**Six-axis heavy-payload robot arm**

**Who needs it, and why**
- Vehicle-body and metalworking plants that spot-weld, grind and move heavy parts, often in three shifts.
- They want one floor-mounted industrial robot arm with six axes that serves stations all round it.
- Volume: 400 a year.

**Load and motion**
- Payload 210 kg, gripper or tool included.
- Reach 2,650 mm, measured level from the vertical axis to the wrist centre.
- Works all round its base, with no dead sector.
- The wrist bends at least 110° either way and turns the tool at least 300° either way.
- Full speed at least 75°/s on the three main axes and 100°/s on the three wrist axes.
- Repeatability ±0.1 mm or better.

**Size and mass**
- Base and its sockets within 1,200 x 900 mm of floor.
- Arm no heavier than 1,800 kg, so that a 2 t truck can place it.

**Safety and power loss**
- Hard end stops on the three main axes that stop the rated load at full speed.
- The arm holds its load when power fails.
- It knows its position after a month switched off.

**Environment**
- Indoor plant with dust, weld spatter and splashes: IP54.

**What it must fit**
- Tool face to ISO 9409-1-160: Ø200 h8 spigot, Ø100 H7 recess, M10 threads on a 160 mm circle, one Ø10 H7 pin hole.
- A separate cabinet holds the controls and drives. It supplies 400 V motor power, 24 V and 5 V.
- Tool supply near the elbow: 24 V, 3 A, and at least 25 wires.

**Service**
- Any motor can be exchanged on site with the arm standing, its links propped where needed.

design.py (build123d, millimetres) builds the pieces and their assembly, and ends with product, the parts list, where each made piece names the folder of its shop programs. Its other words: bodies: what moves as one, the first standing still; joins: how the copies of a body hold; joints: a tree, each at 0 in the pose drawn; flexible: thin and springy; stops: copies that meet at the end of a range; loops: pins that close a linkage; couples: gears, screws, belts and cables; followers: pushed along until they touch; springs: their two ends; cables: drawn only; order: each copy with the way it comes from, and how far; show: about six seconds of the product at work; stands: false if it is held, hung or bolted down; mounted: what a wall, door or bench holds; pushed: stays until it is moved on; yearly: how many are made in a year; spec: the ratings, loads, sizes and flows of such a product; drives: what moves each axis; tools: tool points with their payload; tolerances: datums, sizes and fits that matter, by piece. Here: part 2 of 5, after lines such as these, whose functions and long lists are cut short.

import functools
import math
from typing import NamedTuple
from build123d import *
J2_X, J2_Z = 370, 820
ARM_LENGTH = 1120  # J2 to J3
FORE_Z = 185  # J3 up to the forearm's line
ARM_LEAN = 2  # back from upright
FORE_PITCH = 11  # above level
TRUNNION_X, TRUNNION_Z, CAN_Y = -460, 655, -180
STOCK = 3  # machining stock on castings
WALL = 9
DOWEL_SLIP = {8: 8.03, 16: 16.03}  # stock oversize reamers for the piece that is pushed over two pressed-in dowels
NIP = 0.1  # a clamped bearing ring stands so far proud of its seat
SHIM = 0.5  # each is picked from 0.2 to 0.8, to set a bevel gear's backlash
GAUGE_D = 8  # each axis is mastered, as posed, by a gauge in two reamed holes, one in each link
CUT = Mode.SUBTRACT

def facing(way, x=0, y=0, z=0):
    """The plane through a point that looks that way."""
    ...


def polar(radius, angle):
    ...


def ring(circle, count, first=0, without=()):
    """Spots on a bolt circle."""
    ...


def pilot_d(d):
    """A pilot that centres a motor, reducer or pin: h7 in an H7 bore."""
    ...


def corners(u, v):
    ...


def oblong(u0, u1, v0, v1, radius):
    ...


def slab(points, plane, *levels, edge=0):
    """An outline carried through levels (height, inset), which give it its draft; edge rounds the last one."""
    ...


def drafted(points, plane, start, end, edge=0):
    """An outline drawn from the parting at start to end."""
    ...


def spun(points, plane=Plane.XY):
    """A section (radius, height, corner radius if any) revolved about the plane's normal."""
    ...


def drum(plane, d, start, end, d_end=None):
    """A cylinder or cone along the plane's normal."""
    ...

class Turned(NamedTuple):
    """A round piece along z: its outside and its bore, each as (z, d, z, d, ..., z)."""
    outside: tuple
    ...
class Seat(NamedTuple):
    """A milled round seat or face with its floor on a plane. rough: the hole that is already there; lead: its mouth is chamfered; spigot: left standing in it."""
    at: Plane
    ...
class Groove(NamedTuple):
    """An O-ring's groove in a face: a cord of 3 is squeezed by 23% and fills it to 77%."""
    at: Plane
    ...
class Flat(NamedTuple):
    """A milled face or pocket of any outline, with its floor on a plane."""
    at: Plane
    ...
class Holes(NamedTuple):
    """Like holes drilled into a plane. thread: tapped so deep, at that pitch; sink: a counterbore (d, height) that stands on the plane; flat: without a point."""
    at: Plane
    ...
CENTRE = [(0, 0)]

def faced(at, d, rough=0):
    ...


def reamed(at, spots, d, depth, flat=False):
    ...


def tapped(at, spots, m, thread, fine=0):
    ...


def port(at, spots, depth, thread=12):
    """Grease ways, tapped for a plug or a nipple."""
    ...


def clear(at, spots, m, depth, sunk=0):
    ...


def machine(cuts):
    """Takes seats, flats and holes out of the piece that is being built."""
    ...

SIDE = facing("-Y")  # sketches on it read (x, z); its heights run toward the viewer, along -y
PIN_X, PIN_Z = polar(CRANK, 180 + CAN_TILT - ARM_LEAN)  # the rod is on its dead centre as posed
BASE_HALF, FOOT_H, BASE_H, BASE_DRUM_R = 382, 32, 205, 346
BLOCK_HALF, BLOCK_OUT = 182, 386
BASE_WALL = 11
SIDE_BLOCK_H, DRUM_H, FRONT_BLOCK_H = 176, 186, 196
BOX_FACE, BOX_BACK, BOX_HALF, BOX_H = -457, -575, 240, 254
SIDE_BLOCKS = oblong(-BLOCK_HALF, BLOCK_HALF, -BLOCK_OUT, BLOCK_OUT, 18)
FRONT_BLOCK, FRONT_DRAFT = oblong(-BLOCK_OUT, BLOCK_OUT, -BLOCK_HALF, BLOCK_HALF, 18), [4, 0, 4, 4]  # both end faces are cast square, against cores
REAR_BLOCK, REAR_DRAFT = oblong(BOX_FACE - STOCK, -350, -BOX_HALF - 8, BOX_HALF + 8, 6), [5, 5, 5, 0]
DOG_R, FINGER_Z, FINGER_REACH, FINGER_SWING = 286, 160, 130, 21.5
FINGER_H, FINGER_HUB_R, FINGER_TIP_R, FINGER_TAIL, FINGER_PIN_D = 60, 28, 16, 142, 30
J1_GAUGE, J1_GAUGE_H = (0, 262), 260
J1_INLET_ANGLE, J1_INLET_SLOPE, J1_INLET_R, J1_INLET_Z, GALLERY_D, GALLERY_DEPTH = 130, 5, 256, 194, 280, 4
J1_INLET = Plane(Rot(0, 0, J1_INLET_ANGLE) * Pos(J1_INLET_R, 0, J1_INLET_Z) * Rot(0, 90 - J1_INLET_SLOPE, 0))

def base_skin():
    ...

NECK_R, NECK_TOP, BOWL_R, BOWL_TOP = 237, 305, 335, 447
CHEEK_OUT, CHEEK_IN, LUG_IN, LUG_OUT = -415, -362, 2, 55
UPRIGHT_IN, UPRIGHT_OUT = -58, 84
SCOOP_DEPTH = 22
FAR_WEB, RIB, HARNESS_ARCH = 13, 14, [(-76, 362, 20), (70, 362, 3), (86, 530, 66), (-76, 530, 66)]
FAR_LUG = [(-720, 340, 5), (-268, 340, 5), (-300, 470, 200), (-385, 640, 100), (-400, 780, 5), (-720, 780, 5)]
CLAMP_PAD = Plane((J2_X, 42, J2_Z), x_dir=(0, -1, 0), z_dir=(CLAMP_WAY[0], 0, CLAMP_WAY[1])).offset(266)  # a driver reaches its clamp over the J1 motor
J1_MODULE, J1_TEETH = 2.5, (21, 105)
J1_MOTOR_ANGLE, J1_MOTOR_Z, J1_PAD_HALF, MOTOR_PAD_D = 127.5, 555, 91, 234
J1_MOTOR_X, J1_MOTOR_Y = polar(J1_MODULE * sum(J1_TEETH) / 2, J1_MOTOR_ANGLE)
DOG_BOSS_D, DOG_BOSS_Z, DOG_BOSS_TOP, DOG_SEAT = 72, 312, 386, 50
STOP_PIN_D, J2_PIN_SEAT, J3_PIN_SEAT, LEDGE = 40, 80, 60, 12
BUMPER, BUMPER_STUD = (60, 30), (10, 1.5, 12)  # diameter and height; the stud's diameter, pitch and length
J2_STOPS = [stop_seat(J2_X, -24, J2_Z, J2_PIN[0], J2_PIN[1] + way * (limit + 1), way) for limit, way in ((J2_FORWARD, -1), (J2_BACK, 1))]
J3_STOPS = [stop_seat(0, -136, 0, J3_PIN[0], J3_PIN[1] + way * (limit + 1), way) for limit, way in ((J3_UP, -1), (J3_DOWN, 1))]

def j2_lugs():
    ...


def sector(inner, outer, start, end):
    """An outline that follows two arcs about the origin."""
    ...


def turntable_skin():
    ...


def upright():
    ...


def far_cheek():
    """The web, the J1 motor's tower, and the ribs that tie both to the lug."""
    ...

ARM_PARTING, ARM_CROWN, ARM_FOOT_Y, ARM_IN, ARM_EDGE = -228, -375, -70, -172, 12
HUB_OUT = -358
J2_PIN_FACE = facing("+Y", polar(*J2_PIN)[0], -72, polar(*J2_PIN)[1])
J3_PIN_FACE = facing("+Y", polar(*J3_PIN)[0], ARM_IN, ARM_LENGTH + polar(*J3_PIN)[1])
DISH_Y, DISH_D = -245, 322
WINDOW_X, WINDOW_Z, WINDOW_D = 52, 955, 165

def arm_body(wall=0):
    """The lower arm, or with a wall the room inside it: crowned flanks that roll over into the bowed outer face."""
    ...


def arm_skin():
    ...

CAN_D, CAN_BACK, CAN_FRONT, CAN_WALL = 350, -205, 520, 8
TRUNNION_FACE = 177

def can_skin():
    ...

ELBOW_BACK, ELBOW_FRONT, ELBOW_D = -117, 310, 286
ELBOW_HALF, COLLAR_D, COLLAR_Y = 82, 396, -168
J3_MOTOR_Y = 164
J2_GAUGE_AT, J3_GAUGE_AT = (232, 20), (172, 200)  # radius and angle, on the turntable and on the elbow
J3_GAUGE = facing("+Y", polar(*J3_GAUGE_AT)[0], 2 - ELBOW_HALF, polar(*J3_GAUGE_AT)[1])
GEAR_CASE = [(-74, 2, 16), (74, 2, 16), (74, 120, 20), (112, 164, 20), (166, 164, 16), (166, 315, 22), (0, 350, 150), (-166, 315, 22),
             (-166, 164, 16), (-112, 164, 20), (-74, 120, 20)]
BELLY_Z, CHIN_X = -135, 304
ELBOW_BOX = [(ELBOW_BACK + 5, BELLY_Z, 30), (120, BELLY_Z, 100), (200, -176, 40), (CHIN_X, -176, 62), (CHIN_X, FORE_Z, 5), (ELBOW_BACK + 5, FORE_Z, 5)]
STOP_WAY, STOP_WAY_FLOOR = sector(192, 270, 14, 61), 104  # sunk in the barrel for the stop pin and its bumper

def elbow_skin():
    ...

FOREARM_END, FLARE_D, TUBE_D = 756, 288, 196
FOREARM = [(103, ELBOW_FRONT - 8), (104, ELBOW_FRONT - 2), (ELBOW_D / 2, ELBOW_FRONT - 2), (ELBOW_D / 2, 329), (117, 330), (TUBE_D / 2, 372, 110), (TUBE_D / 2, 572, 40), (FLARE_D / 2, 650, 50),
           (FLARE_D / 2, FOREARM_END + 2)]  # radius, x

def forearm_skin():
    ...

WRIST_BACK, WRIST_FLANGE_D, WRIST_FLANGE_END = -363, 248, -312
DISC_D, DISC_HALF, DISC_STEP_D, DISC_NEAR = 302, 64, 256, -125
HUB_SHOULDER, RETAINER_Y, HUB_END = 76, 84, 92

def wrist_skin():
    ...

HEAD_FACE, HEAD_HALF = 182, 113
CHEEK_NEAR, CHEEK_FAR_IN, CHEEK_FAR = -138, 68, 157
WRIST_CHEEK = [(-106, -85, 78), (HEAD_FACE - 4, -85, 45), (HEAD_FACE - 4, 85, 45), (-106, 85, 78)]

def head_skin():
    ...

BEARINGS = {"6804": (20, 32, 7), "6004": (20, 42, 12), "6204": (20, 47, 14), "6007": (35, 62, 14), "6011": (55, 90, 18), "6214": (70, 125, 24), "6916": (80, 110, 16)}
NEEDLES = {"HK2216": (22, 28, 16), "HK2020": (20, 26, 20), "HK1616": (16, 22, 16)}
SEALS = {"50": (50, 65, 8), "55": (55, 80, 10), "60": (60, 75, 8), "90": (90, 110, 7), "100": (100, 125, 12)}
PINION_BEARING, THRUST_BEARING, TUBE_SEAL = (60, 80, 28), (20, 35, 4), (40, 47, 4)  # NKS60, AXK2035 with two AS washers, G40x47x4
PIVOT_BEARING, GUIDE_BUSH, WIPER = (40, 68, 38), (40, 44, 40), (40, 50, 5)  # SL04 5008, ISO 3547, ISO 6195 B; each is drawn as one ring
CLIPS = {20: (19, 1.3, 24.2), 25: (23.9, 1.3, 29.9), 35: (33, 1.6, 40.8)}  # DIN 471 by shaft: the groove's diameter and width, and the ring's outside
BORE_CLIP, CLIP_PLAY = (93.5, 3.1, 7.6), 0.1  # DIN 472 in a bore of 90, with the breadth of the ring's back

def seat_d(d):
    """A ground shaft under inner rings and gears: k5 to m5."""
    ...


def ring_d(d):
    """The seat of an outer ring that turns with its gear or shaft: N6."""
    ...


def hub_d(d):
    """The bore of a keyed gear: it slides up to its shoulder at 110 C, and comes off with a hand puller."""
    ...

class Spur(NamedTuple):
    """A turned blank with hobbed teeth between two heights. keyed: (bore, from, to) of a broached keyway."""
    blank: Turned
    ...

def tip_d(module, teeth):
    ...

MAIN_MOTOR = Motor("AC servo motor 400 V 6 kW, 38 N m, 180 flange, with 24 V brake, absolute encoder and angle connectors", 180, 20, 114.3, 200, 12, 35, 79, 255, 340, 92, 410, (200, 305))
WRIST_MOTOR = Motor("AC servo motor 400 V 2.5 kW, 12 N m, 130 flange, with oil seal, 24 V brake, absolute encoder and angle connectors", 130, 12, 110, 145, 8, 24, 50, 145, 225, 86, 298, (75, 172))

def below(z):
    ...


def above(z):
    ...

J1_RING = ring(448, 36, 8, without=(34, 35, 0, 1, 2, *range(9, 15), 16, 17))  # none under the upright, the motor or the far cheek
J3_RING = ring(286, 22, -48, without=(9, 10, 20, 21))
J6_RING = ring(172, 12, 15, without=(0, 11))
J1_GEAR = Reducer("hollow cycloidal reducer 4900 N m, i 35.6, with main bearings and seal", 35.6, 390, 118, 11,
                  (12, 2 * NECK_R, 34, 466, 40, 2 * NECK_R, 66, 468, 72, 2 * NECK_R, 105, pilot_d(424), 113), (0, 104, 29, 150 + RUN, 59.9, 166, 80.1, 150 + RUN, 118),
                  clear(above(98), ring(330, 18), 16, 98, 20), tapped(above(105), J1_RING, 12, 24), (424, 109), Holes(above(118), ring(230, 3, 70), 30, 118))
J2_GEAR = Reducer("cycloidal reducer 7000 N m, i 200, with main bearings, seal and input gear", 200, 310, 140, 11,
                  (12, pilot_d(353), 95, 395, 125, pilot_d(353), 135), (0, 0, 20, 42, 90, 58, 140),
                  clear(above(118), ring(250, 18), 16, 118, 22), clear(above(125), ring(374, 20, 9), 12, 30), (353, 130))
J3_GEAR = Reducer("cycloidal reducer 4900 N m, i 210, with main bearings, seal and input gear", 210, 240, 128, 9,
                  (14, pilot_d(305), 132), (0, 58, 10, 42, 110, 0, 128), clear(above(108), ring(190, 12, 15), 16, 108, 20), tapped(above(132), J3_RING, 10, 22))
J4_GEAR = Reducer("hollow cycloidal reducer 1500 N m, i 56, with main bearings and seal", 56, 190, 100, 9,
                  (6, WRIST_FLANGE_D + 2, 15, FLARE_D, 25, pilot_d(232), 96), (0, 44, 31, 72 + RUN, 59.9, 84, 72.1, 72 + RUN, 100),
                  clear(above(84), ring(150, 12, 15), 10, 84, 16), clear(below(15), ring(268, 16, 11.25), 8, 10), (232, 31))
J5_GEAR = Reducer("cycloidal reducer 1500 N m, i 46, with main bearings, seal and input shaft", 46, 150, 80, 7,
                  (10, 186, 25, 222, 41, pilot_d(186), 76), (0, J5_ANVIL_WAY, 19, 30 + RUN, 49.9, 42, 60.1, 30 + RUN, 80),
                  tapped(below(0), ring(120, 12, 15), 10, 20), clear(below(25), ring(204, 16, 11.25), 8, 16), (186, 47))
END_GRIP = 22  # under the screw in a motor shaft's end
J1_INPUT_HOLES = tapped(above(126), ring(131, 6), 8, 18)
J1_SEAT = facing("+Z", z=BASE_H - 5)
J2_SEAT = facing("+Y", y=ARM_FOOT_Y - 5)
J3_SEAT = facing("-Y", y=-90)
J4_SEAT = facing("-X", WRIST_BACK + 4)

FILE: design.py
J2_FLANGE_Y, J2_PLATE_Y, J2_MOTOR_Y, J3_CASE_Y, J5_FLANGE_Y = 20, 50, 104, -222, -100
WRIST_MODULE, TRANSFER_TEETH = 2, (29, 34, 22)
WRIST_TEETH = {4: (30, 80), 5: (35, 75), 6: (40, 70)}  # stepped, so that each motor's pinion passes outside the wheels behind its own
MOTOR_RADIUS = WRIST_MODULE * sum(WRIST_TEETH[4]) / 2
COVER_X, TOWER_X = -135, -253
WRIST_MOTORS = {4: (COVER_X, 30), 5: (COVER_X, 150), 6: (TOWER_X, 270)}  # flange, and angle round the forearm seen from behind
IDLER_Y = WRIST_MODULE * sum(TRANSFER_TEETH[:2]) / 2
SIDE_SHAFT_Y = IDLER_Y + WRIST_MODULE * sum(TRANSFER_TEETH[1:]) / 2


def wrist_motor_seat(axis):
    x, angle = WRIST_MOTORS[axis]
    u, v = polar(MOTOR_RADIUS, angle)
    return facing("-X", x, -u, FORE_Z + v)


def motor_cuts(name, seat, motor, rough, thread=0):
    return {f"{name} motor pilot": Seat(seat.offset(-5), motor.pilot, 5, rough), f"{name} motor screws": tapped(seat, motor.holes().spots, motor.screw, thread or 2 * motor.screw)}


def cored(skin, rooms):
    """Starts a casting: its outer body less its rooms."""
    add(skin)
    for room in rooms:
        add(room, mode=CUT)


# ---------------------------------------------------------------- Base
BOX_Z = BOX_H / 2 + 1
BOX_SPOTS = corners(BOX_HALF - 20, 104)
BOX_WALL_FACE, GLAND_WALL = facing("-X", BOX_FACE, 0, BOX_Z), 14
# A closed wall parts the connector box from the base. Each cable passes it in a gland, which takes its pull: diameter, and place on the wall
GLAND_THREADS, GLAND_PITCH, GLAND_LENGTH, GLAND_NOSE = {7: 16, 14: 25, 22: 32}, 1.5, 9, 22
WALL_CABLES = {"arm power": (22, (-40, 40)), "J2 power": (14, (-40, -2)), "J1 power": (14, (-40, -40)), "user": (14, (30, 35)),
               "arm signal": (14, (134, 32)), "J2 encoder": (7, (134, -4)), "J1 encoder": (7, (134, -36))}
FINGER_WALLS, FINGER_PLAY = (DOG_R - 50, DOG_R + 50), 1


def finger_pocket(wall=0):
    """y, z: its flanks lie where the bumpers land at the end of the finger's swing."""
    reach, mouth = FINGER_HUB_R + BUMPER[1] + wall, FINGER_HUB_R + BUMPER[1] + wall + 4
    cos, sin = polar(1, FINGER_SWING)
    low = 24 if wall else -20
    side = [((reach + (FINGER_Z - low) * sin) / cos, low, 4), (mouth, FINGER_Z + (reach - mouth * cos) / sin, 20), (mouth, 250, 4)]
    return side + [(-y, z, r) for y, z, r in side[::-1]]


BASE_CUTS = {
    "feet": Flat(facing("-Z"), oblong(BOX_FACE - 10, 400, -400, 400, 5), STOCK),
    "top face": faced(above(BASE_H), 476, 380),
    "reducer seat": Seat(J1_SEAT, J1_GEAR.hub, 5, 108),
    "grease gallery": Seat(J1_SEAT.offset(-GALLERY_DEPTH), GALLERY_D, GALLERY_DEPTH, 108, False),
    "seal seat": Seat(J1_SEAT.offset(-GALLERY_DEPTH - SEALS["100"][2]), *SEALS["100"][1:], 108),
    "grease inlet": port(J1_INLET, CENTRE, J1_INLET_R - GALLERY_D / 2 + 6),
    "grease hole": Holes(J1_SEAT.offset(-GALLERY_DEPTH), [polar(GALLERY_D / 2 - 4, J1_INLET_ANGLE)], 6, 12),
    "box face": Flat(BOX_WALL_FACE, oblong(-265, 265, -145, 145, 5), STOCK),
    "carrier screws": tapped(J1_SEAT, J1_GEAR.carrier_holes.spots, 16, 26),
    "anchor holes": Holes(above(FOOT_H - 2), corners(345, 280) + corners(280, 345), 22, FOOT_H + 2, sink=(42, 3)),  # M20 anchors
    "jack screws": tapped(above(FOOT_H), corners(335, 335), 20, FOOT_H + 8),
    "dowel holes": reamed(above(FOOT_H), corners(290, 290)[::2], 12, FOOT_H + 5),
    "box screws": tapped(BOX_WALL_FACE, BOX_SPOTS, 8, 16),
    **{f"glands {d}": tapped(BOX_WALL_FACE, [at for size, at in WALL_CABLES.values() if size == d], m, 17, GLAND_PITCH) for d, m in GLAND_THREADS.items()},
    "earth screw": tapped(BOX_WALL_FACE, [(-3, -85)], 5, 10),
    "finger pin": reamed(facing("+X", BLOCK_OUT, 0, FINGER_Z), CENTRE, FINGER_PIN_D, BLOCK_OUT - FINGER_WALLS[0] + 2),
    "top holes": tapped(facing("+Z", -405, 0, BOX_H), [(0, 180), (0, -180)], 12, 15),
    "gauge hole": reamed(above(J1_GAUGE_H), [J1_GAUGE], GAUGE_D, 20),
}


@functools.cache
def base_rooms():
    low, top = -STOCK - 1, SIDE_BLOCK_H - BASE_WALL
    with BuildPart() as room:
        add(slab(SIDE_BLOCKS, Plane.XY, (low, BASE_WALL - 1), (top, BASE_WALL + 3), edge=3))
        add(slab(FRONT_BLOCK, Plane.XY, (low, BASE_WALL - 1), (FRONT_BLOCK_H - BASE_WALL - 1, BASE_WALL + 3), edge=3))
        add(spun([(0, low), (BASE_DRUM_R - BASE_WALL, low), (BASE_DRUM_R - BASE_WALL - 4, DRUM_H - BASE_WALL - 1, 6), (0, DRUM_H - BASE_WALL - 1)]))
        add(slab(oblong(BOX_FACE + GLAND_WALL, -361, 3 - BOX_HALF, BOX_HALF - 3, 36), Plane.XY, low, (BOX_H - BASE_WALL + 1, REAR_DRAFT), edge=5))
        add(spun([(0, 180), (125, 180), (138, 160, 5), (198, 160, 5), (204, BASE_H), (0, BASE_H)]), mode=CUT)
        with Locations((0, 0, 150)):
            with PolarLocations(BLOCK_HALF - 9, 4):
                Box(10, 2 * BASE_DRUM_R - 70, 110, mode=CUT)  # ribs under the bolt circle
        add([slab(finger_pocket(16), Plane.YZ, *FINGER_WALLS), drum(facing("+X", z=FINGER_Z), 60, DOG_R, BLOCK_OUT), drum(J1_INLET, 28, -70, 0)], mode=CUT)
        with Locations(*[(DOG_R + way * 42, 0, 160) for way in (1, -1)]):
            Box(10, 2 * BASE_DRUM_R, 70, mode=CUT)  # ribs beside the finger's pocket
        add(spun([(0, 170), (54, 170), (54, BASE_H - 2), (190, BASE_H - 2), (190, BASE_H + 10), (0, BASE_H + 10)]))
        add(slab(finger_pocket(), Plane.YZ, DOG_R - FINGER_H / 2 - FINGER_PLAY, DOG_R + FINGER_H / 2 + FINGER_PLAY))
    return [room.part]


def make_base():
    with BuildPart() as base:
        cored(base_skin(), base_rooms())
        machine(BASE_CUTS)
    return base.part


BOX_GASKET, PLATE_GASKET, BOX_WALL = 2, 2, 6  # the gaskets as squeezed
BOX_SHEET, PLATE_SHEET = 2.5, 3  # and as cut: rubber gives 20%, foam 33%
BOX_DEPTH = BOX_FACE - BOX_GASKET - BOX_BACK
BOX_SEAT = facing("-X", BOX_FACE - BOX_GASKET, 0, BOX_Z)
BOX_OUTLINE = oblong(-BOX_HALF, BOX_HALF, -123, 123, 12)
PLATE_SPOTS = corners(170, 85) + [(0, 85), (0, -85)]
BOX_CUTS = {
    "joint face": Flat(facing("-Z"), oblong(-250, 250, -130, 130, 5), STOCK),
    "screws": clear(above(BOX_DEPTH - 10), BOX_SPOTS, 8, BOX_DEPTH - 5, 11),
    "plate screws": tapped(above(BOX_DEPTH), PLATE_SPOTS, 5, 12),
}


def box_skin():
    return drafted(BOX_OUTLINE, Plane.XY, -STOCK, BOX_DEPTH, 4)


def box_rooms():
    u, v = BOX_SPOTS[0]
    corner = [(BOX_HALF - BOX_WALL, v - 11, 6), (u - 11, v - 11, 10), (u - 11, 123 - BOX_WALL, 6)]
    inside = [(su * a, sv * b, r) for su, sv in corners(1, 1) for a, b, r in corner[::su * sv]]
    return [drafted(inside, Plane.XY, -STOCK - 1, BOX_DEPTH - BOX_WALL - 1, 3), drafted(oblong(-158, 158, -73, 73, 12), Plane.XY, BOX_DEPTH - 12, BOX_DEPTH + 1)]


def make_connector_box():
    with BuildPart() as box:
        cored(box_skin(), box_rooms())
        machine(BOX_CUTS)
    return box.part


# ---------------------------------------------------------------- Turntable
CLAMP_SPOTS, CLAMP_H = [(33, 0), (-33, 0)], 60
DOME_Z, SLEEVE_Z, SLEEVE_SPOTS = 370, 358, ring(122, 3, J1_MOTOR_ANGLE + 60)
# The trough's front lip ends below the lower arm's sweep, so that J2's forward bumper has its whole stroke
TROUGH = [(-700, BOWL_TOP, 5), (388, BOWL_TOP, 245), (525, 540, 5), (550, 505, 5), (700, 660, 5), (700, 1000, 5), (-700, 1000, 5)]
CHEEK_POCKET = [(-310, 462, 30), (385, 462, 200), (515, 552, 20), (474, 722, 20), (225, 735, 40), (110, 604, 300), (-250, 592, 200), (-385, 640, 22), (-392, 545, 30)]
SCOOP_POCKET = [(-378, 560, 20), (260, 560, 20), (260, 835, 30), (-110, 708, 700), (-378, 716, 20)]
UPRIGHT_POCKET = [(80, 372, 20), (312, 372, 8), (537, 522, 290), (628, 737, 290), (628, 1074, 253), (118, 1074, 253), (118, 701, 390)]
# Ribs from the J2 ring out to the wall, behind the stop lugs and the far cheek: angle and reach
UPRIGHT_RIBS = {138: 300, 152: 300, 192: 290, 210: 330, 305: 340, 325: 310}
CAP_D, CAP_H, TRUNNION_CAP_D, TRUNNION_CAP_H = 146, 8, 112, 5
TRUNNION_HEAD, TRUNNION_D = 14, 60
TRUNNION_SEATS = [facing("-Y", TRUNNION_X, CHEEK_OUT + TRUNNION_CAP_H + TRUNNION_HEAD, TRUNNION_Z), facing("+Y", TRUNNION_X, LUG_OUT - TRUNNION_CAP_H - TRUNNION_HEAD, TRUNNION_Z)]
TRUNNION_SPOTS = ring(84, 4, 45)
J1_MOTOR_SEAT = facing("+Z", J1_MOTOR_X, J1_MOTOR_Y, J1_MOTOR_Z)
TURNTABLE_CUTS = {
    "neck face": faced(below(NECK_TOP), 500, 416),
    "neck pilot": Seat(below(NECK_TOP + 9), 424, 9, 410),
    "pinion bearing seat": Seat(facing("-Z", J1_MOTOR_X, J1_MOTOR_Y, 394), PINION_BEARING[1] + 0.1, 64, 70, False),
    "pinion seal seat": Seat(facing("-Z", J1_MOTOR_X, J1_MOTOR_Y, 403), SEALS["60"][1], 9, 70, False),
    "neck screws": clear(above(345), J1_RING, 12, 45, 8),
    "sleeve face": Seat(below(SLEEVE_Z), 146, 2.5, 92, False),
    "sleeve bore": Seat(below(DOME_Z + 1), 100, DOME_Z + 1 - SLEEVE_Z, 92),
    "sleeve screws": clear(above(DOME_Z), SLEEVE_SPOTS, 6, 16),
    "dog hole": reamed(facing("-Z", -DOG_R, 0, DOG_BOSS_Z), CENTRE, STOP_PIN_D, DOG_SEAT + 2),
    "drains": Holes(above(352), ring(530, 4, 45), 8.5, 40),
    "fixture holes": Holes(facing("+Y", J2_X, UPRIGHT_IN + 11, J2_Z), [polar(232, 10 - 20 * k) for k in range(8)], 8.5, 14),
    "J1 motor face": Flat(J1_MOTOR_SEAT, oblong(-J1_PAD_HALF - 2, J1_PAD_HALF + 2, -J1_PAD_HALF - 2, J1_PAD_HALF + 2, 8), STOCK),
    **motor_cuts("J1", J1_MOTOR_SEAT, MAIN_MOTOR, 96, 29),
    "grease outlet": port(above(DOME_Z), [polar(160, 78)], 17),
    "J2 flange face": faced(facing("+Y", J2_X, J2_FLANGE_Y, J2_Z), 420, 347),
    "J2 bore": Seat(facing("+Y", J2_X, J2_FLANGE_Y - 32, J2_Z), 353, 32, 347),
    "J2 case screws": tapped(facing("+Y", J2_X, J2_FLANGE_Y, J2_Z), J2_GEAR.case_holes.spots, 12, 24),
    "cap seat": Seat(facing("-Y", J2_X, CHEEK_OUT + CAP_H, J2_Z), CAP_D, CAP_H, 112),
    "axle bearing seat": Seat(facing("-Y", J2_X, CHEEK_IN - 10, J2_Z), 125.2, CHEEK_IN - 10 - CHEEK_OUT - CAP_H, 112),  # the ring finds the reducer's axis, and is bonded there
    "clamp screws": tapped(Plane(CLAMP_PAD.location * Rot(0, 0, 45)), CLAMP_SPOTS, 8, 19),
    "J1 gauge hole": reamed(above(352), [J1_GAUGE], GAUGE_D, 36),
    "J2 gauge hole": reamed(facing("+Y", J2_X, UPRIGHT_IN + 11, J2_Z), [polar(J2_GAUGE_AT[0], -J2_GAUGE_AT[1])], GAUGE_D, 14),
    **{f"bumper {k + 1}": tapped(seat, CENTRE, BUMPER_STUD[0], BUMPER_STUD[2] + 3) for k, seat in enumerate(J2_STOPS)},
    **{f"{side} trunnion {name}": cut for side, seat in zip(("near", "far"), TRUNNION_SEATS) for name, cut in {
        "cap seat": Seat(seat.offset(TRUNNION_HEAD), TRUNNION_CAP_D, TRUNNION_CAP_H, 50), "head seat": Seat(seat, 105, TRUNNION_HEAD, 50, False),
        "bore": Seat(seat.offset(-35), TRUNNION_D, 35, 50), "screws": tapped(seat, TRUNNION_SPOTS, 8, 18)}.items()},
}


@functools.cache
def turntable_rooms():
    j2 = facing("+Y", J2_X, 0, J2_Z)
    bowl = spun([(0, DOME_Z), (196, DOME_Z, 10), (212, 348, 4), (290, 348, 30), (BOWL_R - 14, 392, 50), (BOWL_R - WALL, 470), (0, 470)])
    with BuildPart() as pocket:
        add(slab(UPRIGHT_POCKET, SIDE, -UPRIGHT_OUT - 1, -UPRIGHT_IN - 11, edge=5))
        add([drum(j2, 416, UPRIGHT_IN, J2_FLANGE_Y + STOCK, 410), *j2_lugs()], mode=CUT)
        for foot, head in ((215, 250), (400, 440)):
            add(slab([(foot, 360, 1), (foot + 12, 360, 1), (head + 12, 680, 1), (head, 680, 1)], SIDE, -J2_FLANGE_Y + 4, -UPRIGHT_IN), mode=CUT)  # ribs
        for angle, reach in UPRIGHT_RIBS.items():
            add(slab(oblong(190, reach, -RIB / 2, RIB / 2, 1), Plane(j2.location * Rot(0, 0, -angle)), UPRIGHT_IN, J2_FLANGE_Y - 2), mode=CUT)
    with BuildPart() as trough:
        add(slab(TROUGH, SIDE, -LUG_OUT - 5, -CHEEK_IN))
        add(bowl)
        add(slab(CHEEK_POCKET, SIDE, -CHEEK_IN - 5, -CHEEK_OUT - 12, edge=16))
        add(slab(SCOOP_POCKET, SIDE, -CHEEK_IN - 4, -CHEEK_OUT - SCOOP_DEPTH - 11, edge=8))
        add(slab(FAR_LUG, SIDE, -LUG_OUT - 6, -LUG_IN), mode=CUT)
        add([upright(), far_cheek(), drum(facing("+Z", -DOG_R), DOG_BOSS_D + 1, 330, DOG_BOSS_TOP + 1)], mode=CUT)
    with BuildPart() as chamber:
        add(spun([(0, NECK_TOP - 8), (208, NECK_TOP - 8), (206, 324, 8), (190, 356, 8), (46, 356), (46, DOME_Z + 5), (0, DOME_Z + 5)]))
        add(spun([(0, 325), (35, 325), (35, 410), (48, 425), (52, J1_MOTOR_Z + 8), (0, J1_MOTOR_Z + 8)], facing("+Z", J1_MOTOR_X, J1_MOTOR_Y)))
    return [trough.part, pocket.part, chamber.part, spun([(0, -65), (179, -65), (179, -10), (173.5, -4), (173.5, 30), (0, 30)], j2), drum(j2, 112, CHEEK_OUT - 5, CHEEK_IN + 5),
            drum(facing("+Y", TRUNNION_X, 0, TRUNNION_Z), 50, CHEEK_OUT - 5, LUG_OUT + 5)]


def make_turntable():
    with BuildPart() as turntable:
        cored(turntable_skin(), turntable_rooms())
        machine(TURNTABLE_CUTS)
    return turntable.part


PLATE_H = J2_MOTOR_Y - J2_PLATE_Y
MOTOR_PLATE_CUTS = {
    "joint face": faced(below(0), 402, 344),
    "pilot": Seat(below(11), 353, 11, 340),
    "motor face": faced(above(PLATE_H), MOTOR_PAD_D + 8, 66),
    **motor_cuts("J2", above(PLATE_H), MAIN_MOTOR, 66),
    "seal seat": Seat(above(PLATE_H - 22), 80, 17, 66),
    "screws": clear(above(30), J2_GEAR.case_holes.spots, 12, 35),
    "rim face": Seat(above(30), 402, STOCK, spigot=338),
    "grease holes": port(above(30), ring(290, 2, 90), 17, 15),
}


def motor_plate_skin():
    top = PLATE_H + STOCK
    return spun([(0, -STOCK), (199, -STOCK), (198, 33), (174, 33), (171, 30), (MOTOR_PAD_D / 2 + 3, 30, 4), (MOTOR_PAD_D / 2, top), (0, top)])


def motor_plate_rooms():
    top = PLATE_H + STOCK + 1
    return [spun([(0, -STOCK - 1), (173, -STOCK - 1), (171, 18, 4), (34, 18), (33, top), (0, top)])]


def make_motor_plate():
    with BuildPart() as plate:
        cored(motor_plate_skin(), motor_plate_rooms())
        machine(MOTOR_PLATE_CUTS)
    return plate.part


# ---------------------------------------------------------------- Lower arm
ROD_PIN_D, ROD_PIN_LENGTH, ROD_PIN_LOCK = 40, 208, 190
ROD_PIN_SEAT = facing("-Y", PIN_X, -318, PIN_Z)  # behind the cheek; it comes clear when the arm leans forward
ROD_SLOT = [(-300, -260, 5), (-105, -260, 5), (-118, 20, 60), (-150, 190, 5), (-300, 190, 5)]
HARNESS_SEAT = facing("+Y", 20, ARM_IN, 484)
POST_PLATE, POST_SPOTS = oblong(-48, 48, -48, 48, 10), corners(36, 36)
CORE_HOLE_D, CORE_HOLES = 72, [facing("+Y", 120, ARM_IN, 490), facing("+Y", 226, ARM_IN, 905)]
J3_CASE_SEAT = facing("+Y", 0, J3_CASE_Y, ARM_LENGTH)
J3_GROOVE = Groove(J3_CASE_SEAT, 254)  # between the grease and the screws
J3_OUTLET_WAY, J3_OUTLET_R = polar(1, 107.5), 217  # through a gap in the ring of screws
J3_OUTLET = Plane((0, J3_CASE_Y - 11, ARM_LENGTH), x_dir=(0, 1, 0), z_dir=(J3_OUTLET_WAY[0], 0, J3_OUTLET_WAY[1]))
ARM_CUTS = {
    "foot face": faced(facing("+Y", y=ARM_FOOT_Y), 352, 300),
    "J2 seat": Seat(J2_SEAT, J2_GEAR.hub, 5, 190),
    "J2 screws": tapped(J2_SEAT, J2_GEAR.carrier_holes.spots, 16, 26),
    "J3 seat": Seat(J3_CASE_SEAT, 305, 17, 238),
    "O-ring groove": J3_GROOVE,
    "J3 screws": clear(facing("-Y", 0, DISH_Y + 11, ARM_LENGTH), J3_RING, 10, 16, 12),
    "axle bore": Seat(facing("-Y", y=HUB_OUT + 55), 70, 55, 60),
    "rod pin head seat": Seat(ROD_PIN_SEAT, 48, 30, 0, False),
    "rod pin bore": reamed(ROD_PIN_SEAT, CENTRE, ROD_PIN_D, ROD_PIN_LENGTH + 4),
    "rod pin screw": tapped(facing("-X", PIN_X - 60, ROD_PIN_SEAT.origin.Y + ROD_PIN_LOCK, PIN_Z), CENTRE, 10, 43),
    "J2 stop pin": reamed(J2_PIN_FACE, CENTRE, STOP_PIN_D, J2_PIN_SEAT + 2),
    "J3 stop pin": reamed(J3_PIN_FACE, CENTRE, STOP_PIN_D, J3_PIN_SEAT + 2),
    "harness post": tapped(HARNESS_SEAT, POST_SPOTS, 10, 20),
    "J3 grease outlet": port(J3_OUTLET.offset(J3_OUTLET_R), CENTRE, J3_OUTLET_R - 108, 18),
    "J2 gauge hole": reamed(facing("+Y", y=ARM_FOOT_Y - 6), [polar(J2_GAUGE_AT[0], ARM_LEAN - J2_GAUGE_AT[1])], GAUGE_D, 12),
    "J3 gauge hole": reamed(facing("+Y", 0, ARM_IN, ARM_LENGTH), [polar(J3_GAUGE_AT[0], ARM_LEAN - FORE_PITCH - J3_GAUGE_AT[1])], GAUGE_D, 16),
}


@functools.cache
def arm_rooms():
    j3, foot = facing("+Y", z=ARM_LENGTH), facing("+Y")
    with BuildPart() as room:
        add(arm_body(WALL))
        add(spun([(0, -92), (90, -92), (104, -114), (150, -114), (170, -60), (0, -60)], foot), mode=CUT)
        add(drum(foot, 140, ARM_CROWN, HUB_OUT + 54, 116), mode=CUT)
        add(slab(ROD_SLOT, SIDE, (-CAN_Y - 40, -WALL), (-CAN_Y + 40, -WALL)), mode=CUT)
        add([drum(ROD_PIN_SEAT, 72, -266, 30), slab(POST_PLATE, HARNESS_SEAT, -26, 0)], mode=CUT)
        for face, seat in ((J2_PIN_FACE, J2_PIN_SEAT), (J3_PIN_FACE, J3_PIN_SEAT)):  # each stop pin's boss runs through to the outer wall
            add(spun([(0, 0), (34, 0), (38, -seat - 12), (20, -seat - 50), (20, -310), (0, -310)], face), mode=CUT)
        split(bisect_by=Plane((0, 0, 1050), z_dir=(1, 0, -2)))
        add(drum(j3, 356, ARM_CROWN, 0), mode=CUT)
    return [room.part, slab(ROD_SLOT, SIDE, -CAN_Y - 28, -CAN_Y + 28),
            slab([(-262, -75, 10), (-170, -75, 10), (-170, 88, 10), (-262, 88, 10)], Plane.YZ, 170, 310),
            drum(j3, DISH_D + 8, ARM_CROWN, DISH_Y, DISH_D - 4), drum(facing("+Y", WINDOW_X, 0, WINDOW_Z), WINDOW_D + 4, ARM_CROWN, DISH_Y, WINDOW_D - 4),
            spun([(0, J3_CASE_Y - 3), (120, J3_CASE_Y - 3), (122, J3_CASE_Y + STOCK), (149, J3_CASE_Y + STOCK), (150, J3_CASE_Y + 17), (157, J3_CASE_Y + 17), (159, ARM_IN + 5), (0, ARM_IN + 5)], j3),
            spun([(0, -79), (95, -79), (98, ARM_FOOT_Y - 2), (150, ARM_FOOT_Y - 2), (151, -60), (0, -60)], foot),
            *[drum(seat, CORE_HOLE_D, -WALL - 6, 5) for seat in CORE_HOLES], drum(foot, 60, ARM_CROWN, HUB_OUT + 60),
            drum(facing("+Y", *J3_OUTLET.offset(103).origin), 26, -3, 11, 30)]


def make_lower_arm():
    with BuildPart() as arm:
        cored(arm_skin(), arm_rooms())
        machine(ARM_CUTS)
    return arm.part


# ---------------------------------------------------------------- Balancer can
CAN_MOUTH, CAN_VENT, CAN_LIP = 256, 90, 26
PIVOT_D, PIVOT_SEAT_D, PIVOT_WIDTH = PIVOT_BEARING
PIVOT_FLOORS = {side: facing(way).offset(TRUNNION_FACE - PIVOT_WIDTH) for side, way in (("near", "-Y"), ("far", "+Y"))}
CAN_CUTS = {
    "front face": faced(facing("+X", CAN_FRONT), CAN_D + 4, CAN_MOUTH - 6),
    "mouth": Seat(facing("+X", CAN_FRONT - 27), CAN_MOUTH, 27, CAN_MOUTH - 6),
    "cover screws": tapped(facing("+X", CAN_FRONT), ring(278, 12, 15), 10, 17),
    "jack holes": port(facing("-X", CAN_BACK), ring(180, 4, 45), 19, 16),
    **{f"{side} bearing seat": Seat(floor, PIVOT_SEAT_D, PIVOT_WIDTH) for side, floor in PIVOT_FLOORS.items()},
    **{f"{side} bearing relief": Seat(floor.offset(-1), 56, 1, 0, False) for side, floor in PIVOT_FLOORS.items()},
}


@functools.cache
def can_rooms():
    r, mouth = CAN_D / 2 - CAN_WALL, CAN_MOUTH / 2 - STOCK
    with BuildPart() as room:
        add(spun([(0, CAN_BACK - 5), (CAN_VENT / 2, CAN_BACK - 5), (CAN_VENT / 2, CAN_BACK + 12), (70, CAN_BACK + 12), (r, CAN_BACK + 15, 25), (r, CAN_FRONT - 34, 8), (150, CAN_FRONT - CAN_LIP),
                  (mouth, CAN_FRONT - CAN_LIP), (mouth, CAN_FRONT + 8), (0, CAN_FRONT + 8)], facing("+X")))
        for way in ("+Y", "-Y"):
            add(drum(facing(way), 94, TRUNNION_FACE - PIVOT_WIDTH - 7, TRUNNION_FACE, 124), mode=CUT)
    return [room.part]


def make_balancer_can():
    with BuildPart() as can:
        cored(can_skin(), can_rooms())
        machine(CAN_CUTS)
    return can.part


# ---------------------------------------------------------------- Elbow housing, gear cover and forearm
ELBOW_REAR = facing("-X", ELBOW_BACK, 0, FORE_Z)
COVER_SPOTS = [(0, 148), (95, 123), (-95, 123), (95, -13), (-95, -13)]
COVER_DOWELS = [(45, 135), (-45, 135)]
LONG_SPOTS = [(u, v - MOTOR_RADIUS) for u, v in WRIST_MOTOR.holes().spots[2:]]  # the lower motor's lower screws hold the cover too
J3_MOTOR_SEAT = facing("+Y", y=J3_MOTOR_Y)
FOREARM_SPOTS, FOREARM_PILOT = ring(260, 12, 15), 200
REAR_BEARING_X, SHAFT_CORE_D = 1, 69
J3_CLIP_SEAT = J3_SEAT.offset(-11)
STOP_BACKING = sector(162, 196, 116, 176)  # thickens the collar under the upper stop
J3_GREASE = (-44, -47)  # x, z: inside the ring of the reducer's screws
BELLY = facing("-Z", 6, 0, BELLY_Z)
BRACKET_SPOTS, USER_WAY, USER_WAY_D = [(56, -40), (-56, -40), (56, 36), (-56, 36)], (30, 0), 28
USER_PANEL = facing("+X", CHIN_X + 5, 0, -30)

ELBOW_CUTS = {
    "rear face": Flat(facing("-X", ELBOW_BACK), [(1.01 * y, z + (z - FORE_Z) / 100, r) for y, z, r in GEAR_CASE], STOCK),
    "shaft bearing seat": Seat(facing("-X", REAR_BEARING_X + 18.5, 0, FORE_Z), 90, 20.5, SHAFT_CORE_D),  # this ring floats; the front one locates the shaft
    "shaft seal seat": Seat(facing("-X", REAR_BEARING_X + 29, 0, FORE_Z), SEALS["60"][1], 10.5, SHAFT_CORE_D),
    "cover screws": tapped(ELBOW_REAR, COVER_SPOTS + LONG_SPOTS, 8, 15),
    "cover dowels": reamed(ELBOW_REAR, COVER_DOWELS, 8, 11),
    "front face": faced(facing("+X", ELBOW_FRONT, 0, FORE_Z), ELBOW_D + 4, FOREARM_PILOT - 6),
    "forearm pilot": Seat(facing("+X", ELBOW_FRONT - 8, 0, FORE_Z), FOREARM_PILOT, 8, FOREARM_PILOT - 6),
    "forearm screws": tapped(facing("+X", ELBOW_FRONT, 0, FORE_Z), FOREARM_SPOTS, 10, 21),
    "J3 seat": Seat(J3_SEAT, J3_GEAR.hub, 5, 66),
    "grease room": Seat(J3_SEAT.offset(-4), 140, 4, 66, False),
    "input bearing seat": Seat(J3_CLIP_SEAT.offset(-BEARINGS["6011"][2]), 90, 25, 66),  # cut with the reducer's seat, it centres the long input gear
    "circlip groove": Seat(J3_CLIP_SEAT, *BORE_CLIP[:2], 90, False),
    "seal seat": Seat(J3_CLIP_SEAT.offset(-30), 80, 12, 66),
    "J3 grease inlet": port(facing("-X", ELBOW_BACK + 5, -70, J3_GREASE[1]), CENTRE, J3_GREASE[0] - ELBOW_BACK - 5),
    "J3 grease hole": Holes(J3_SEAT, [J3_GREASE], 6, 20),
    "gauge hole": reamed(J3_GAUGE, CENTRE, GAUGE_D, 40),
    "J3 screws": tapped(J3_SEAT, J3_GEAR.carrier_holes.spots, 16, 26),
    "J3 motor face": faced(J3_MOTOR_SEAT, MOTOR_PAD_D + 3, 106),
    **motor_cuts("J3", J3_MOTOR_SEAT, MAIN_MOTOR, 106),
    "bracket screws": tapped(BELLY, BRACKET_SPOTS, 8, 14),
    "user socket hole": Holes(USER_PANEL, CENTRE, 24, 18),
    "user socket screws": tapped(USER_PANEL, corners(20, 20), 4, 9.2),
    "user cable hole": Holes(BELLY, [USER_WAY], USER_WAY_D, 14),
    **{f"bumper {k + 1}": tapped(seat, CENTRE, BUMPER_STUD[0], BUMPER_STUD[2] + 3) for k, seat in enumerate(J3_STOPS)},
    "grease inlet": port(facing("+Z", -50, 0, FORE_Z + ELBOW_D / 2), CENTRE, 15),
    "grease outlet": port(Plane((-60, 0, FORE_Z), x_dir=(1, 0, 0), z_dir=(0, *polar(1, -20))).offset(ELBOW_D / 2), CENTRE, 15),
    "spare ports": port(USER_PANEL, [(40, -26), (-40, -26)], 19, 16),
}


@functools.cache
def elbow_rooms():
    line = facing("+X", z=FORE_Z)
    r = ELBOW_D / 2 - WALL + 1
    # The collar's wall runs on through the barrel: it feeds the stop lugs as the iron freezes, and closes the gear room toward J3
    hub = spun([(0, 43), (50, 43), (54, 50), (114, 50), (128, 84), (180, 84), (COLLAR_D / 2 + 2, 104), (COLLAR_D / 2 + 2, 200), (0, 200)], SIDE)
    with BuildPart() as gears:
        add(spun([(0, ELBOW_BACK - 8), (85, ELBOW_BACK - 8), (85, -94), (r, -94, 6), (r, 13, 6), (62, 13), (58, -1),
                  (SHAFT_CORE_D / 2, -1), (SHAFT_CORE_D / 2, 40), (0, 40)], line))
        for axis, end in ((4, -16), (5, -16), (6, -86)):
            spot = wrist_motor_seat(axis).origin
            add(spun([(0, ELBOW_BACK - 8), (49, ELBOW_BACK - 8), (49, end, 5), (0, end)], facing("+X", 0, spot.Y, spot.Z)))
        add(hub, mode=CUT)
    with BuildPart() as room:
        add(slab(ELBOW_BOX, SIDE, (WALL - 1 - ELBOW_HALF, WALL - 1), (ELBOW_HALF - WALL + 1, WALL - 1)))
        add(spun([(0, 60), (86, 60), (106, 94, 10), (106, J3_MOTOR_Y - 40, 4), (86, J3_MOTOR_Y - 36), (86, J3_MOTOR_Y - 16, 8), (53, J3_MOTOR_Y - 16), (53, J3_MOTOR_Y + 8), (0, J3_MOTOR_Y + 8)], facing("+Y")))
        add([drum(line, ELBOW_D + 2, -130, 25), drum(line, ELBOW_D + 2, ELBOW_FRONT - 30, 330), drum(facing("+X", z=FORE_Z - MOTOR_RADIUS), 120, -130, -76)], mode=CUT)
        add(slab(oblong(-80, 80, 6, 100, 2), Plane.YZ, -130, -94), mode=CUT)
        add(spun([(0, 25), (r, 25, 6), (r, ELBOW_FRONT - 40, 6), (116, ELBOW_FRONT - 29), (FOREARM_PILOT / 2 - STOCK, ELBOW_FRONT - 14),
                  (FOREARM_PILOT / 2 - STOCK, ELBOW_FRONT + 8), (0, ELBOW_FRONT + 8)], line))
        add([hub, drum(line, 102, 24, 35, 96), slab(STOP_WAY, SIDE, (STOP_WAY_FLOOR - WALL, -WALL), (-COLLAR_Y, -WALL))], mode=CUT)
    with BuildPart() as collar:
        add(spun([(0, 38), (33, 38), (33, 93), (116, 93), (117, 95), (157, 95, 4), (185, 128, 10), (186, 175), (0, 175)], SIDE))
        add(slab(STOP_BACKING, SIDE, 90, 180), mode=CUT)
    return [gears.part, room.part, collar.part]


def make_elbow_housing():
    with BuildPart() as housing:
        cored(elbow_skin(), elbow_rooms())
        machine(ELBOW_CUTS)
    return housing.part


GEAR_COVER_CUTS = {
    "joint face": Flat(facing("+X", ELBOW_BACK), oblong(-175, 175, -5, 355, 5), STOCK),
    "upper motor face": Flat(facing("-X", COVER_X), oblong(-175, 175, 160, 355, 1), STOCK),
    "lower motor face": Flat(facing("-X", TOWER_X), oblong(-75, 75, 0, 150, 5), STOCK),
    **{f"J{axis} motor pilot": Seat(wrist_motor_seat(axis).offset(-18.5), WRIST_MOTOR.pilot, 18.5, 100) for axis in (4, 5)},
    **{f"J{axis} motor screws": tapped(wrist_motor_seat(axis), WRIST_MOTOR.holes().spots, 8, 21) for axis in (4, 5)},
    "J6 motor pilot": Seat(wrist_motor_seat(6).offset(-5), WRIST_MOTOR.pilot, 5, 96),
    "J6 motor screws": tapped(wrist_motor_seat(6), WRIST_MOTOR.holes().spots[:2], 8, 16),
    "pinion bearing seat": Seat(facing("+X", -152, 0, FORE_Z - MOTOR_RADIUS), 90, 35, 82),
    "screws": clear(ELBOW_REAR.offset(8), COVER_SPOTS, 8, 12, 11),
    "long screws, rear": clear(facing("-X", TOWER_X, 0, FORE_Z), LONG_SPOTS, 8, 70),
    "long screws, front": clear(facing("+X", ELBOW_BACK, 0, FORE_Z), LONG_SPOTS, 8, 70),
    "dowels": reamed(facing("+X", ELBOW_BACK, 0, FORE_Z), COVER_DOWELS, DOWEL_SLIP[8], 22),
}


def gear_cover_skin():
    z = FORE_Z - MOTOR_RADIUS
    with BuildPart() as skin:
        add(drafted(GEAR_CASE, Plane.YZ, ELBOW_BACK + STOCK, COVER_X - STOCK))
        add(drafted(oblong(-69, 69, z - 69, z + 69, 20), Plane.YZ, COVER_X, TOWER_X - STOCK))
        for axis in (4, 5):
            add(drum(wrist_motor_seat(axis), 100, -24, 6, 103), mode=CUT)
        add(spun([(0, -142), (41, -142), (42, -108), (47, -102), (50, 6), (0, 6)], wrist_motor_seat(6)), mode=CUT)
    return skin.part


def make_gear_cover():
    with BuildPart() as cover:
        add(gear_cover_skin())
        machine(GEAR_COVER_CUTS)
    return cover.part


FOREARM_FLANGE, FRONT_BEARING_X = 327, 632
FOREARM_CUTS = {
    "front face": faced(above(FOREARM_END), FLARE_D + 4),
    "reducer pilot": Seat(above(FOREARM_END - 28), 232, 28, 227),
    "shaft bearing seat": Seat(above(FRONT_BEARING_X), 90, 20, SHAFT_CORE_D),
    "shaft seal seat": Seat(above(FRONT_BEARING_X - 11), SEALS["60"][1], 11, SHAFT_CORE_D),
    "spigot end": faced(below(ELBOW_FRONT - 6), ELBOW_D),
    "spigot": Seat(below(ELBOW_FRONT), ELBOW_D + 4, 6, spigot=pilot_d(FOREARM_PILOT)),
    "screw face": Seat(above(FOREARM_FLANGE), ELBOW_D + 4, 6, spigot=2 * FOREARM[4][0]),  # runs out into the flare, without a ledge
    "screws": clear(below(ELBOW_FRONT), FOREARM_SPOTS, 10, 20),
    "reducer screws": tapped(above(FOREARM_END), J4_GEAR.case_holes.spots, 8, 18),
    "grease inlet": port(facing("-X", -FLARE_D / 2, 0, 666), CENTRE, 15),
    "grease outlet": port(facing("+X", FLARE_D / 2, 0, 700), CENTRE, 15),
    "gauge hole": reamed(facing("+X", FLARE_D / 2, 0, FOREARM_END - 14), CENTRE, GAUGE_D, 14),
}


def forearm_rooms():
    r, flare, core = TUBE_D / 2 - WALL + 1, FLARE_D / 2 - WALL + 1, SHAFT_CORE_D / 2
    return [spun([(0, 295), (r, 295), (r, 575, 30), (116, 624, 4), (50, 624), (48, 616), (core, 616), (core, 652), (58, 652), (62, 636), (123, 636, 4),
                  (flare, 655, 20), (flare, 718, 6), (113.5, FOREARM_END - 26), (113.5, FOREARM_END + 8), (0, FOREARM_END + 8)])]


def make_forearm():
    with BuildPart() as forearm:
        cored(forearm_skin(), forearm_rooms())
        machine(FOREARM_CUTS)
    return forearm.part


# ---------------------------------------------------------------- Wrist body and tilt housing
MITRE_BACK = 42  # mounting distance of the mitre gears
# The cartridge is screwed to the wrist body over a shim, and is centred at both ends: behind, and in a land at the neck's throat
CARTRIDGE_FLOOR, CARTRIDGE_FLANGE_D, CARTRIDGE_SPOTS = J4_SEAT.offset(-13), 124, ring(107, 6)
CARTRIDGE_PILOT_D, CARTRIDGE_PILOT, LAND_D, LAND = 90, 24, 86, (-164, -132)
WRIST_CUTS = {
    "flange face": faced(facing("-X", WRIST_BACK), WRIST_FLANGE_D + 4, 82),
    "J4 seat": Seat(J4_SEAT, J4_GEAR.hub, 4, 82),
    "cartridge flange seat": Seat(CARTRIDGE_FLOOR, CARTRIDGE_FLANGE_D + 1, 13, 82, False),
    "cartridge bore": Seat(CARTRIDGE_FLOOR.offset(-CARTRIDGE_PILOT - 4), CARTRIDGE_PILOT_D, CARTRIDGE_PILOT + 4, 82),
    "cartridge land": Seat(facing("-X", LAND[1]), LAND_D, LAND[1] - LAND[0] + 4, 82, False),
    "cartridge screws": tapped(CARTRIDGE_FLOOR, CARTRIDGE_SPOTS, 6, 13),
    "J4 screws": tapped(J4_SEAT, J4_GEAR.carrier_holes.spots, 10, 20),
    "J5 flange seat": Seat(facing("-Y", y=J5_FLANGE_Y), 226, J5_FLANGE_Y - DISC_NEAR, 180),
    "J5 pilot": Seat(facing("-Y", y=J5_FLANGE_Y + 28), 186, 28, 180),
    "J5 screws": tapped(facing("-Y", y=J5_FLANGE_Y), J5_GEAR.case_holes.spots, 8, 17),
    "hub face": faced(facing("+Y", y=HUB_END), 96, 30),
    "hub": Seat(facing("+Y", y=HUB_SHOULDER), 100, HUB_END - HUB_SHOULDER, spigot=BEARINGS["6916"][0]),
    "seal track": Seat(facing("+Y", y=DISC_HALF + 2), 100, HUB_SHOULDER - DISC_HALF - 2, spigot=SEALS["90"][0]),
    "retainer recess": Seat(facing("+Y", y=RETAINER_Y), 70, HUB_END - RETAINER_Y, 30, False),
    "cross shaft bearing seat": Seat(facing("+Y", y=MITRE_BACK), 42, RETAINER_Y - MITRE_BACK, 30),
    "cross shaft hole": Seat(facing("+Y", y=MITRE_BACK - 6), 37, 6, 30, False),
    "retainer screws": tapped(facing("+Y", y=RETAINER_Y), ring(60, 3, 60), 4, 9),
    "grease holes": port(facing("+Y", y=DISC_HALF), [(0, 112), (0, -112)], 15),
    "J4 gauge hole": reamed(facing("+Y", WRIST_BACK + 20, WRIST_FLANGE_D / 2), CENTRE, GAUGE_D, 14),
    "J5 gauge hole": reamed(facing("+Z", 0, -82, DISC_STEP_D / 2), CENTRE, GAUGE_D, 14),
}


@functools.cache
def wrist_rooms():
    r, inner = DISC_D / 2 - WALL, DISC_HALF - WALL
    with BuildPart() as room:
        add(spun([(0, -95), (15, -95), (15, -37), (32, -37), (38, -inner), (r, -inner, 6), (r, inner, 6), (114, inner), (114, 66), (90, 74), (90, 103), (110, 103), (110, 132), (0, 132)], SIDE))
        add(spun([(0, WRIST_BACK - 8), (41, WRIST_BACK - 8), (41, -323), (74, -318, 6), (61, -270), (51, -225), (49, LAND[0] - 8), (41, LAND[0] + 2), (41, -120), (0, -120)], facing("+X")))
    return [room.part]


def make_wrist_body():
    with BuildPart() as body:
        cored(wrist_skin(), wrist_rooms())
        machine(WRIST_CUTS)
    return body.part


GEAR_FLOOR, IDLER_SEAT = 165, 7
IDLER_PIN_D, IDLER_BORE, IDLER_NEEDLES = NEEDLES["HK1616"]
# The side shaft's front bearing lies between two shims, on a shoulder and under a keeper; its rear one floats
KEEPER_X, KEEPER_T, KEEPER_SPOTS, KEEPER_EAR = 158, 4, [(0, 31), (0, -31)], 14
SIDE_BEARING_X, SIDE_BORE_END = KEEPER_X - SHIM - BEARINGS["6204"][2], 36
KEEPER_FLOOR, KEEPER_DEPTH = facing("+X", KEEPER_X - NIP, SIDE_SHAFT_Y), HEAD_FACE - KEEPER_X + NIP
WRIST_COVER_SPOTS = [(-88, 0), (42, 68), (42, -68), (135, 0)]
CHEEK_SPOTS = [(160, 25 * k) for k in range(-2, 3)]
# Two dowels line the cheek up with the far bearing, and take J5's peak torque without the screws' friction, at 138 MPa in shear
CHEEK_DOWELS, CHEEK_DOWEL_D, CHEEK_STEP = [(142, 65), (142, -65)], 16, 1
CHEEK_JOINT = facing("-Y", y=CHEEK_NEAR - CHEEK_STEP)
OUTPUT_DOWELS, EAR_SPOTS = [(0, 86), (0, -86)], [(138, 44), (138, -44)]
HEAD_FRONT = facing("+X", HEAD_FACE)
HEAD_CUTS = {
    "front face": Flat(HEAD_FRONT, oblong(-155, 170, -128, 128, 5), STOCK),
    "centre gear pocket": Seat(facing("+X", GEAR_FLOOR), 68, HEAD_FACE - GEAR_FLOOR, 0, False),
    "idler pocket": Seat(facing("+X", GEAR_FLOOR, IDLER_Y), 77, HEAD_FACE - GEAR_FLOOR, 0, False),
    "pinion pocket": Seat(KEEPER_FLOOR, 54, KEEPER_DEPTH, 0, False),
    **{f"ear pocket {k + 1}": Seat(Plane(KEEPER_FLOOR.location * Pos(*at)), KEEPER_EAR + 6, KEEPER_DEPTH, 0, False) for k, at in enumerate(KEEPER_SPOTS)},
    "side bearing seat": Seat(facing("+X", SIDE_BEARING_X - SHIM, SIDE_SHAFT_Y), BEARINGS["6204"][1], BEARINGS["6204"][2] + 2 * SHIM - NIP, 41.5, False),
    "side shaft bore": Seat(facing("+X", SIDE_BORE_END, SIDE_SHAFT_Y), BEARINGS["6004"][1], SIDE_BEARING_X - SIDE_BORE_END, 41.5, False),
    "keeper screws": tapped(KEEPER_FLOOR, KEEPER_SPOTS, 5, 10),
    "idler pin": reamed(facing("+X", GEAR_FLOOR, IDLER_Y), CENTRE, IDLER_PIN_D, IDLER_SEAT + 0.5, flat=True),
    "J6 screws": tapped(HEAD_FRONT, J6_RING, 8, 15),
    "J6 dowels": reamed(HEAD_FRONT, OUTPUT_DOWELS, 8, 11),
    "ear screws": tapped(HEAD_FRONT, EAR_SPOTS, 6, 13),
    "grease inlet": port(facing("+Z", 172, 80, HEAD_HALF), CENTRE, 84),
    "cheek face": Flat(CHEEK_JOINT, oblong(120, 190, -100, 100, 5), STOCK),
    "cheek screws": tapped(CHEEK_JOINT, CHEEK_SPOTS, 12, 27),
    "cheek dowels": reamed(CHEEK_JOINT, CHEEK_DOWELS, CHEEK_DOWEL_D, 23),
    "bearing seat": Seat(facing("-Y", y=HUB_END + 0.5), 110, HUB_END + 0.5 - CHEEK_FAR_IN, 86),  # this ring floats behind its seal; the reducer locates J5
    "bearing relief": Seat(facing("-Y", y=HUB_END + 2), 102, 2, 86, False),
    "cover face": Flat(facing("+Y", y=CHEEK_FAR), oblong(-120, 195, -100, 100, 5), STOCK),
    "cover screws": tapped(facing("+Y", y=CHEEK_FAR), WRIST_COVER_SPOTS, 5, 10),
    "O-ring groove": Groove(facing("+Y", -12, CHEEK_FAR), 120),
    **{f"mitre grease {name}": port(facing(way, y=128).offset(WRIST_CHEEK[2][1]), CENTRE, 45) for name, way in (("inlet", "-Z"), ("outlet", "+Z"))},
}


def head_rooms():
    return [drum(facing("+Y"), 86, CHEEK_FAR_IN - 5, CHEEK_FAR + 8), slab(oblong(-66, 0, -40, 40, 30), SIDE, -CHEEK_FAR - 8, -102, edge=6),
            *[slab(oblong(62, 140, low, low + 42, 12), SIDE, -CHEEK_FAR - 8, -CHEEK_FAR_IN - 12, edge=6) for low in (29, -71)]]


def make_tilt_housing():
    with BuildPart() as housing:
        cored(head_skin(), head_rooms())
        machine(HEAD_CUTS)
    return housing.part


# ---------------------------------------------------------------- Gears and shafts
def spur(outside, bore, module, teeth, keyed=()):
    """None stands for the toothed step of the outside."""
    k = outside.index(None)
    return Spur(Turned((*outside[:k], tip_d(module, teeth), *outside[k + 1:]), bore), module, teeth, outside[k - 1], outside[k + 1], keyed)


def motor_pinion(motor, outside, module, teeth):
    """In the motor's frame: keyed on its shaft and drawn home by a screw in its end."""
    tip, mouth = -motor.shaft_length, outside[-1]
    well = (outside[0], 15) * (outside[0] < tip - END_GRIP)
    return spur(outside, (*well, tip - END_GRIP, 9, tip, motor.shaft, mouth), module, teeth, (motor.shaft, -15 - motor.shaft, mouth))


TRANSFER_X = (GEAR_FLOOR + 1.5, GEAR_FLOOR + 15.5)
SHAFT_END, MITRE_CLIP, MITRE_KEY = 17, 19.1, 31  # from the apex of a mitre pair
MITRE_FRONT = MITRE_CLIP + CLIPS[20][1]
PINION_RECESS, WHEEL_FRONT, WHEEL_BACK = (47, 51), 32.7, 56  # from the apex of the bevel pair
J1_PINION = motor_pinion(MAIN_MOTOR, (-231, None, -210, 45, -190, PINION_BEARING[0], -8), J1_MODULE, J1_TEETH[0])
CENTRE_GEAR = spur((0, None, 20), (0, 112, 20), J1_MODULE, J1_TEETH[1])
CENTRE_GEAR_CUTS = {"screws": clear(above(11), J1_INPUT_HOLES.spots, 8, 12, 9)}
J4_PINION = motor_pinion(WRIST_MOTOR, (-112, None, -90, 40, -8), WRIST_MODULE, WRIST_TEETH[4][0])
J5_PINION = motor_pinion(WRIST_MOTOR, (-72, None, -50, 40, -8), WRIST_MODULE, WRIST_TEETH[5][0])
J6_PINION = motor_pinion(WRIST_MOTOR, (-161, None, -139, 64, -119, seat_d(55), -98, 44, -8), WRIST_MODULE, WRIST_TEETH[6][0])
J4_WHEEL = spur((-45, None, -25, 76, -1, 64, REAR_BEARING_X), (-45, ring_d(62), -31, hub_d(55), REAR_BEARING_X), WRIST_MODULE, WRIST_TEETH[4][1], (55, -31, REAR_BEARING_X))
J5_WHEEL = spur((-85, None, -65, 54, -47, 42, -45), (-85, ring_d(42), -73, hub_d(35), -45), WRIST_MODULE, WRIST_TEETH[5][1], (35, -73, -45))
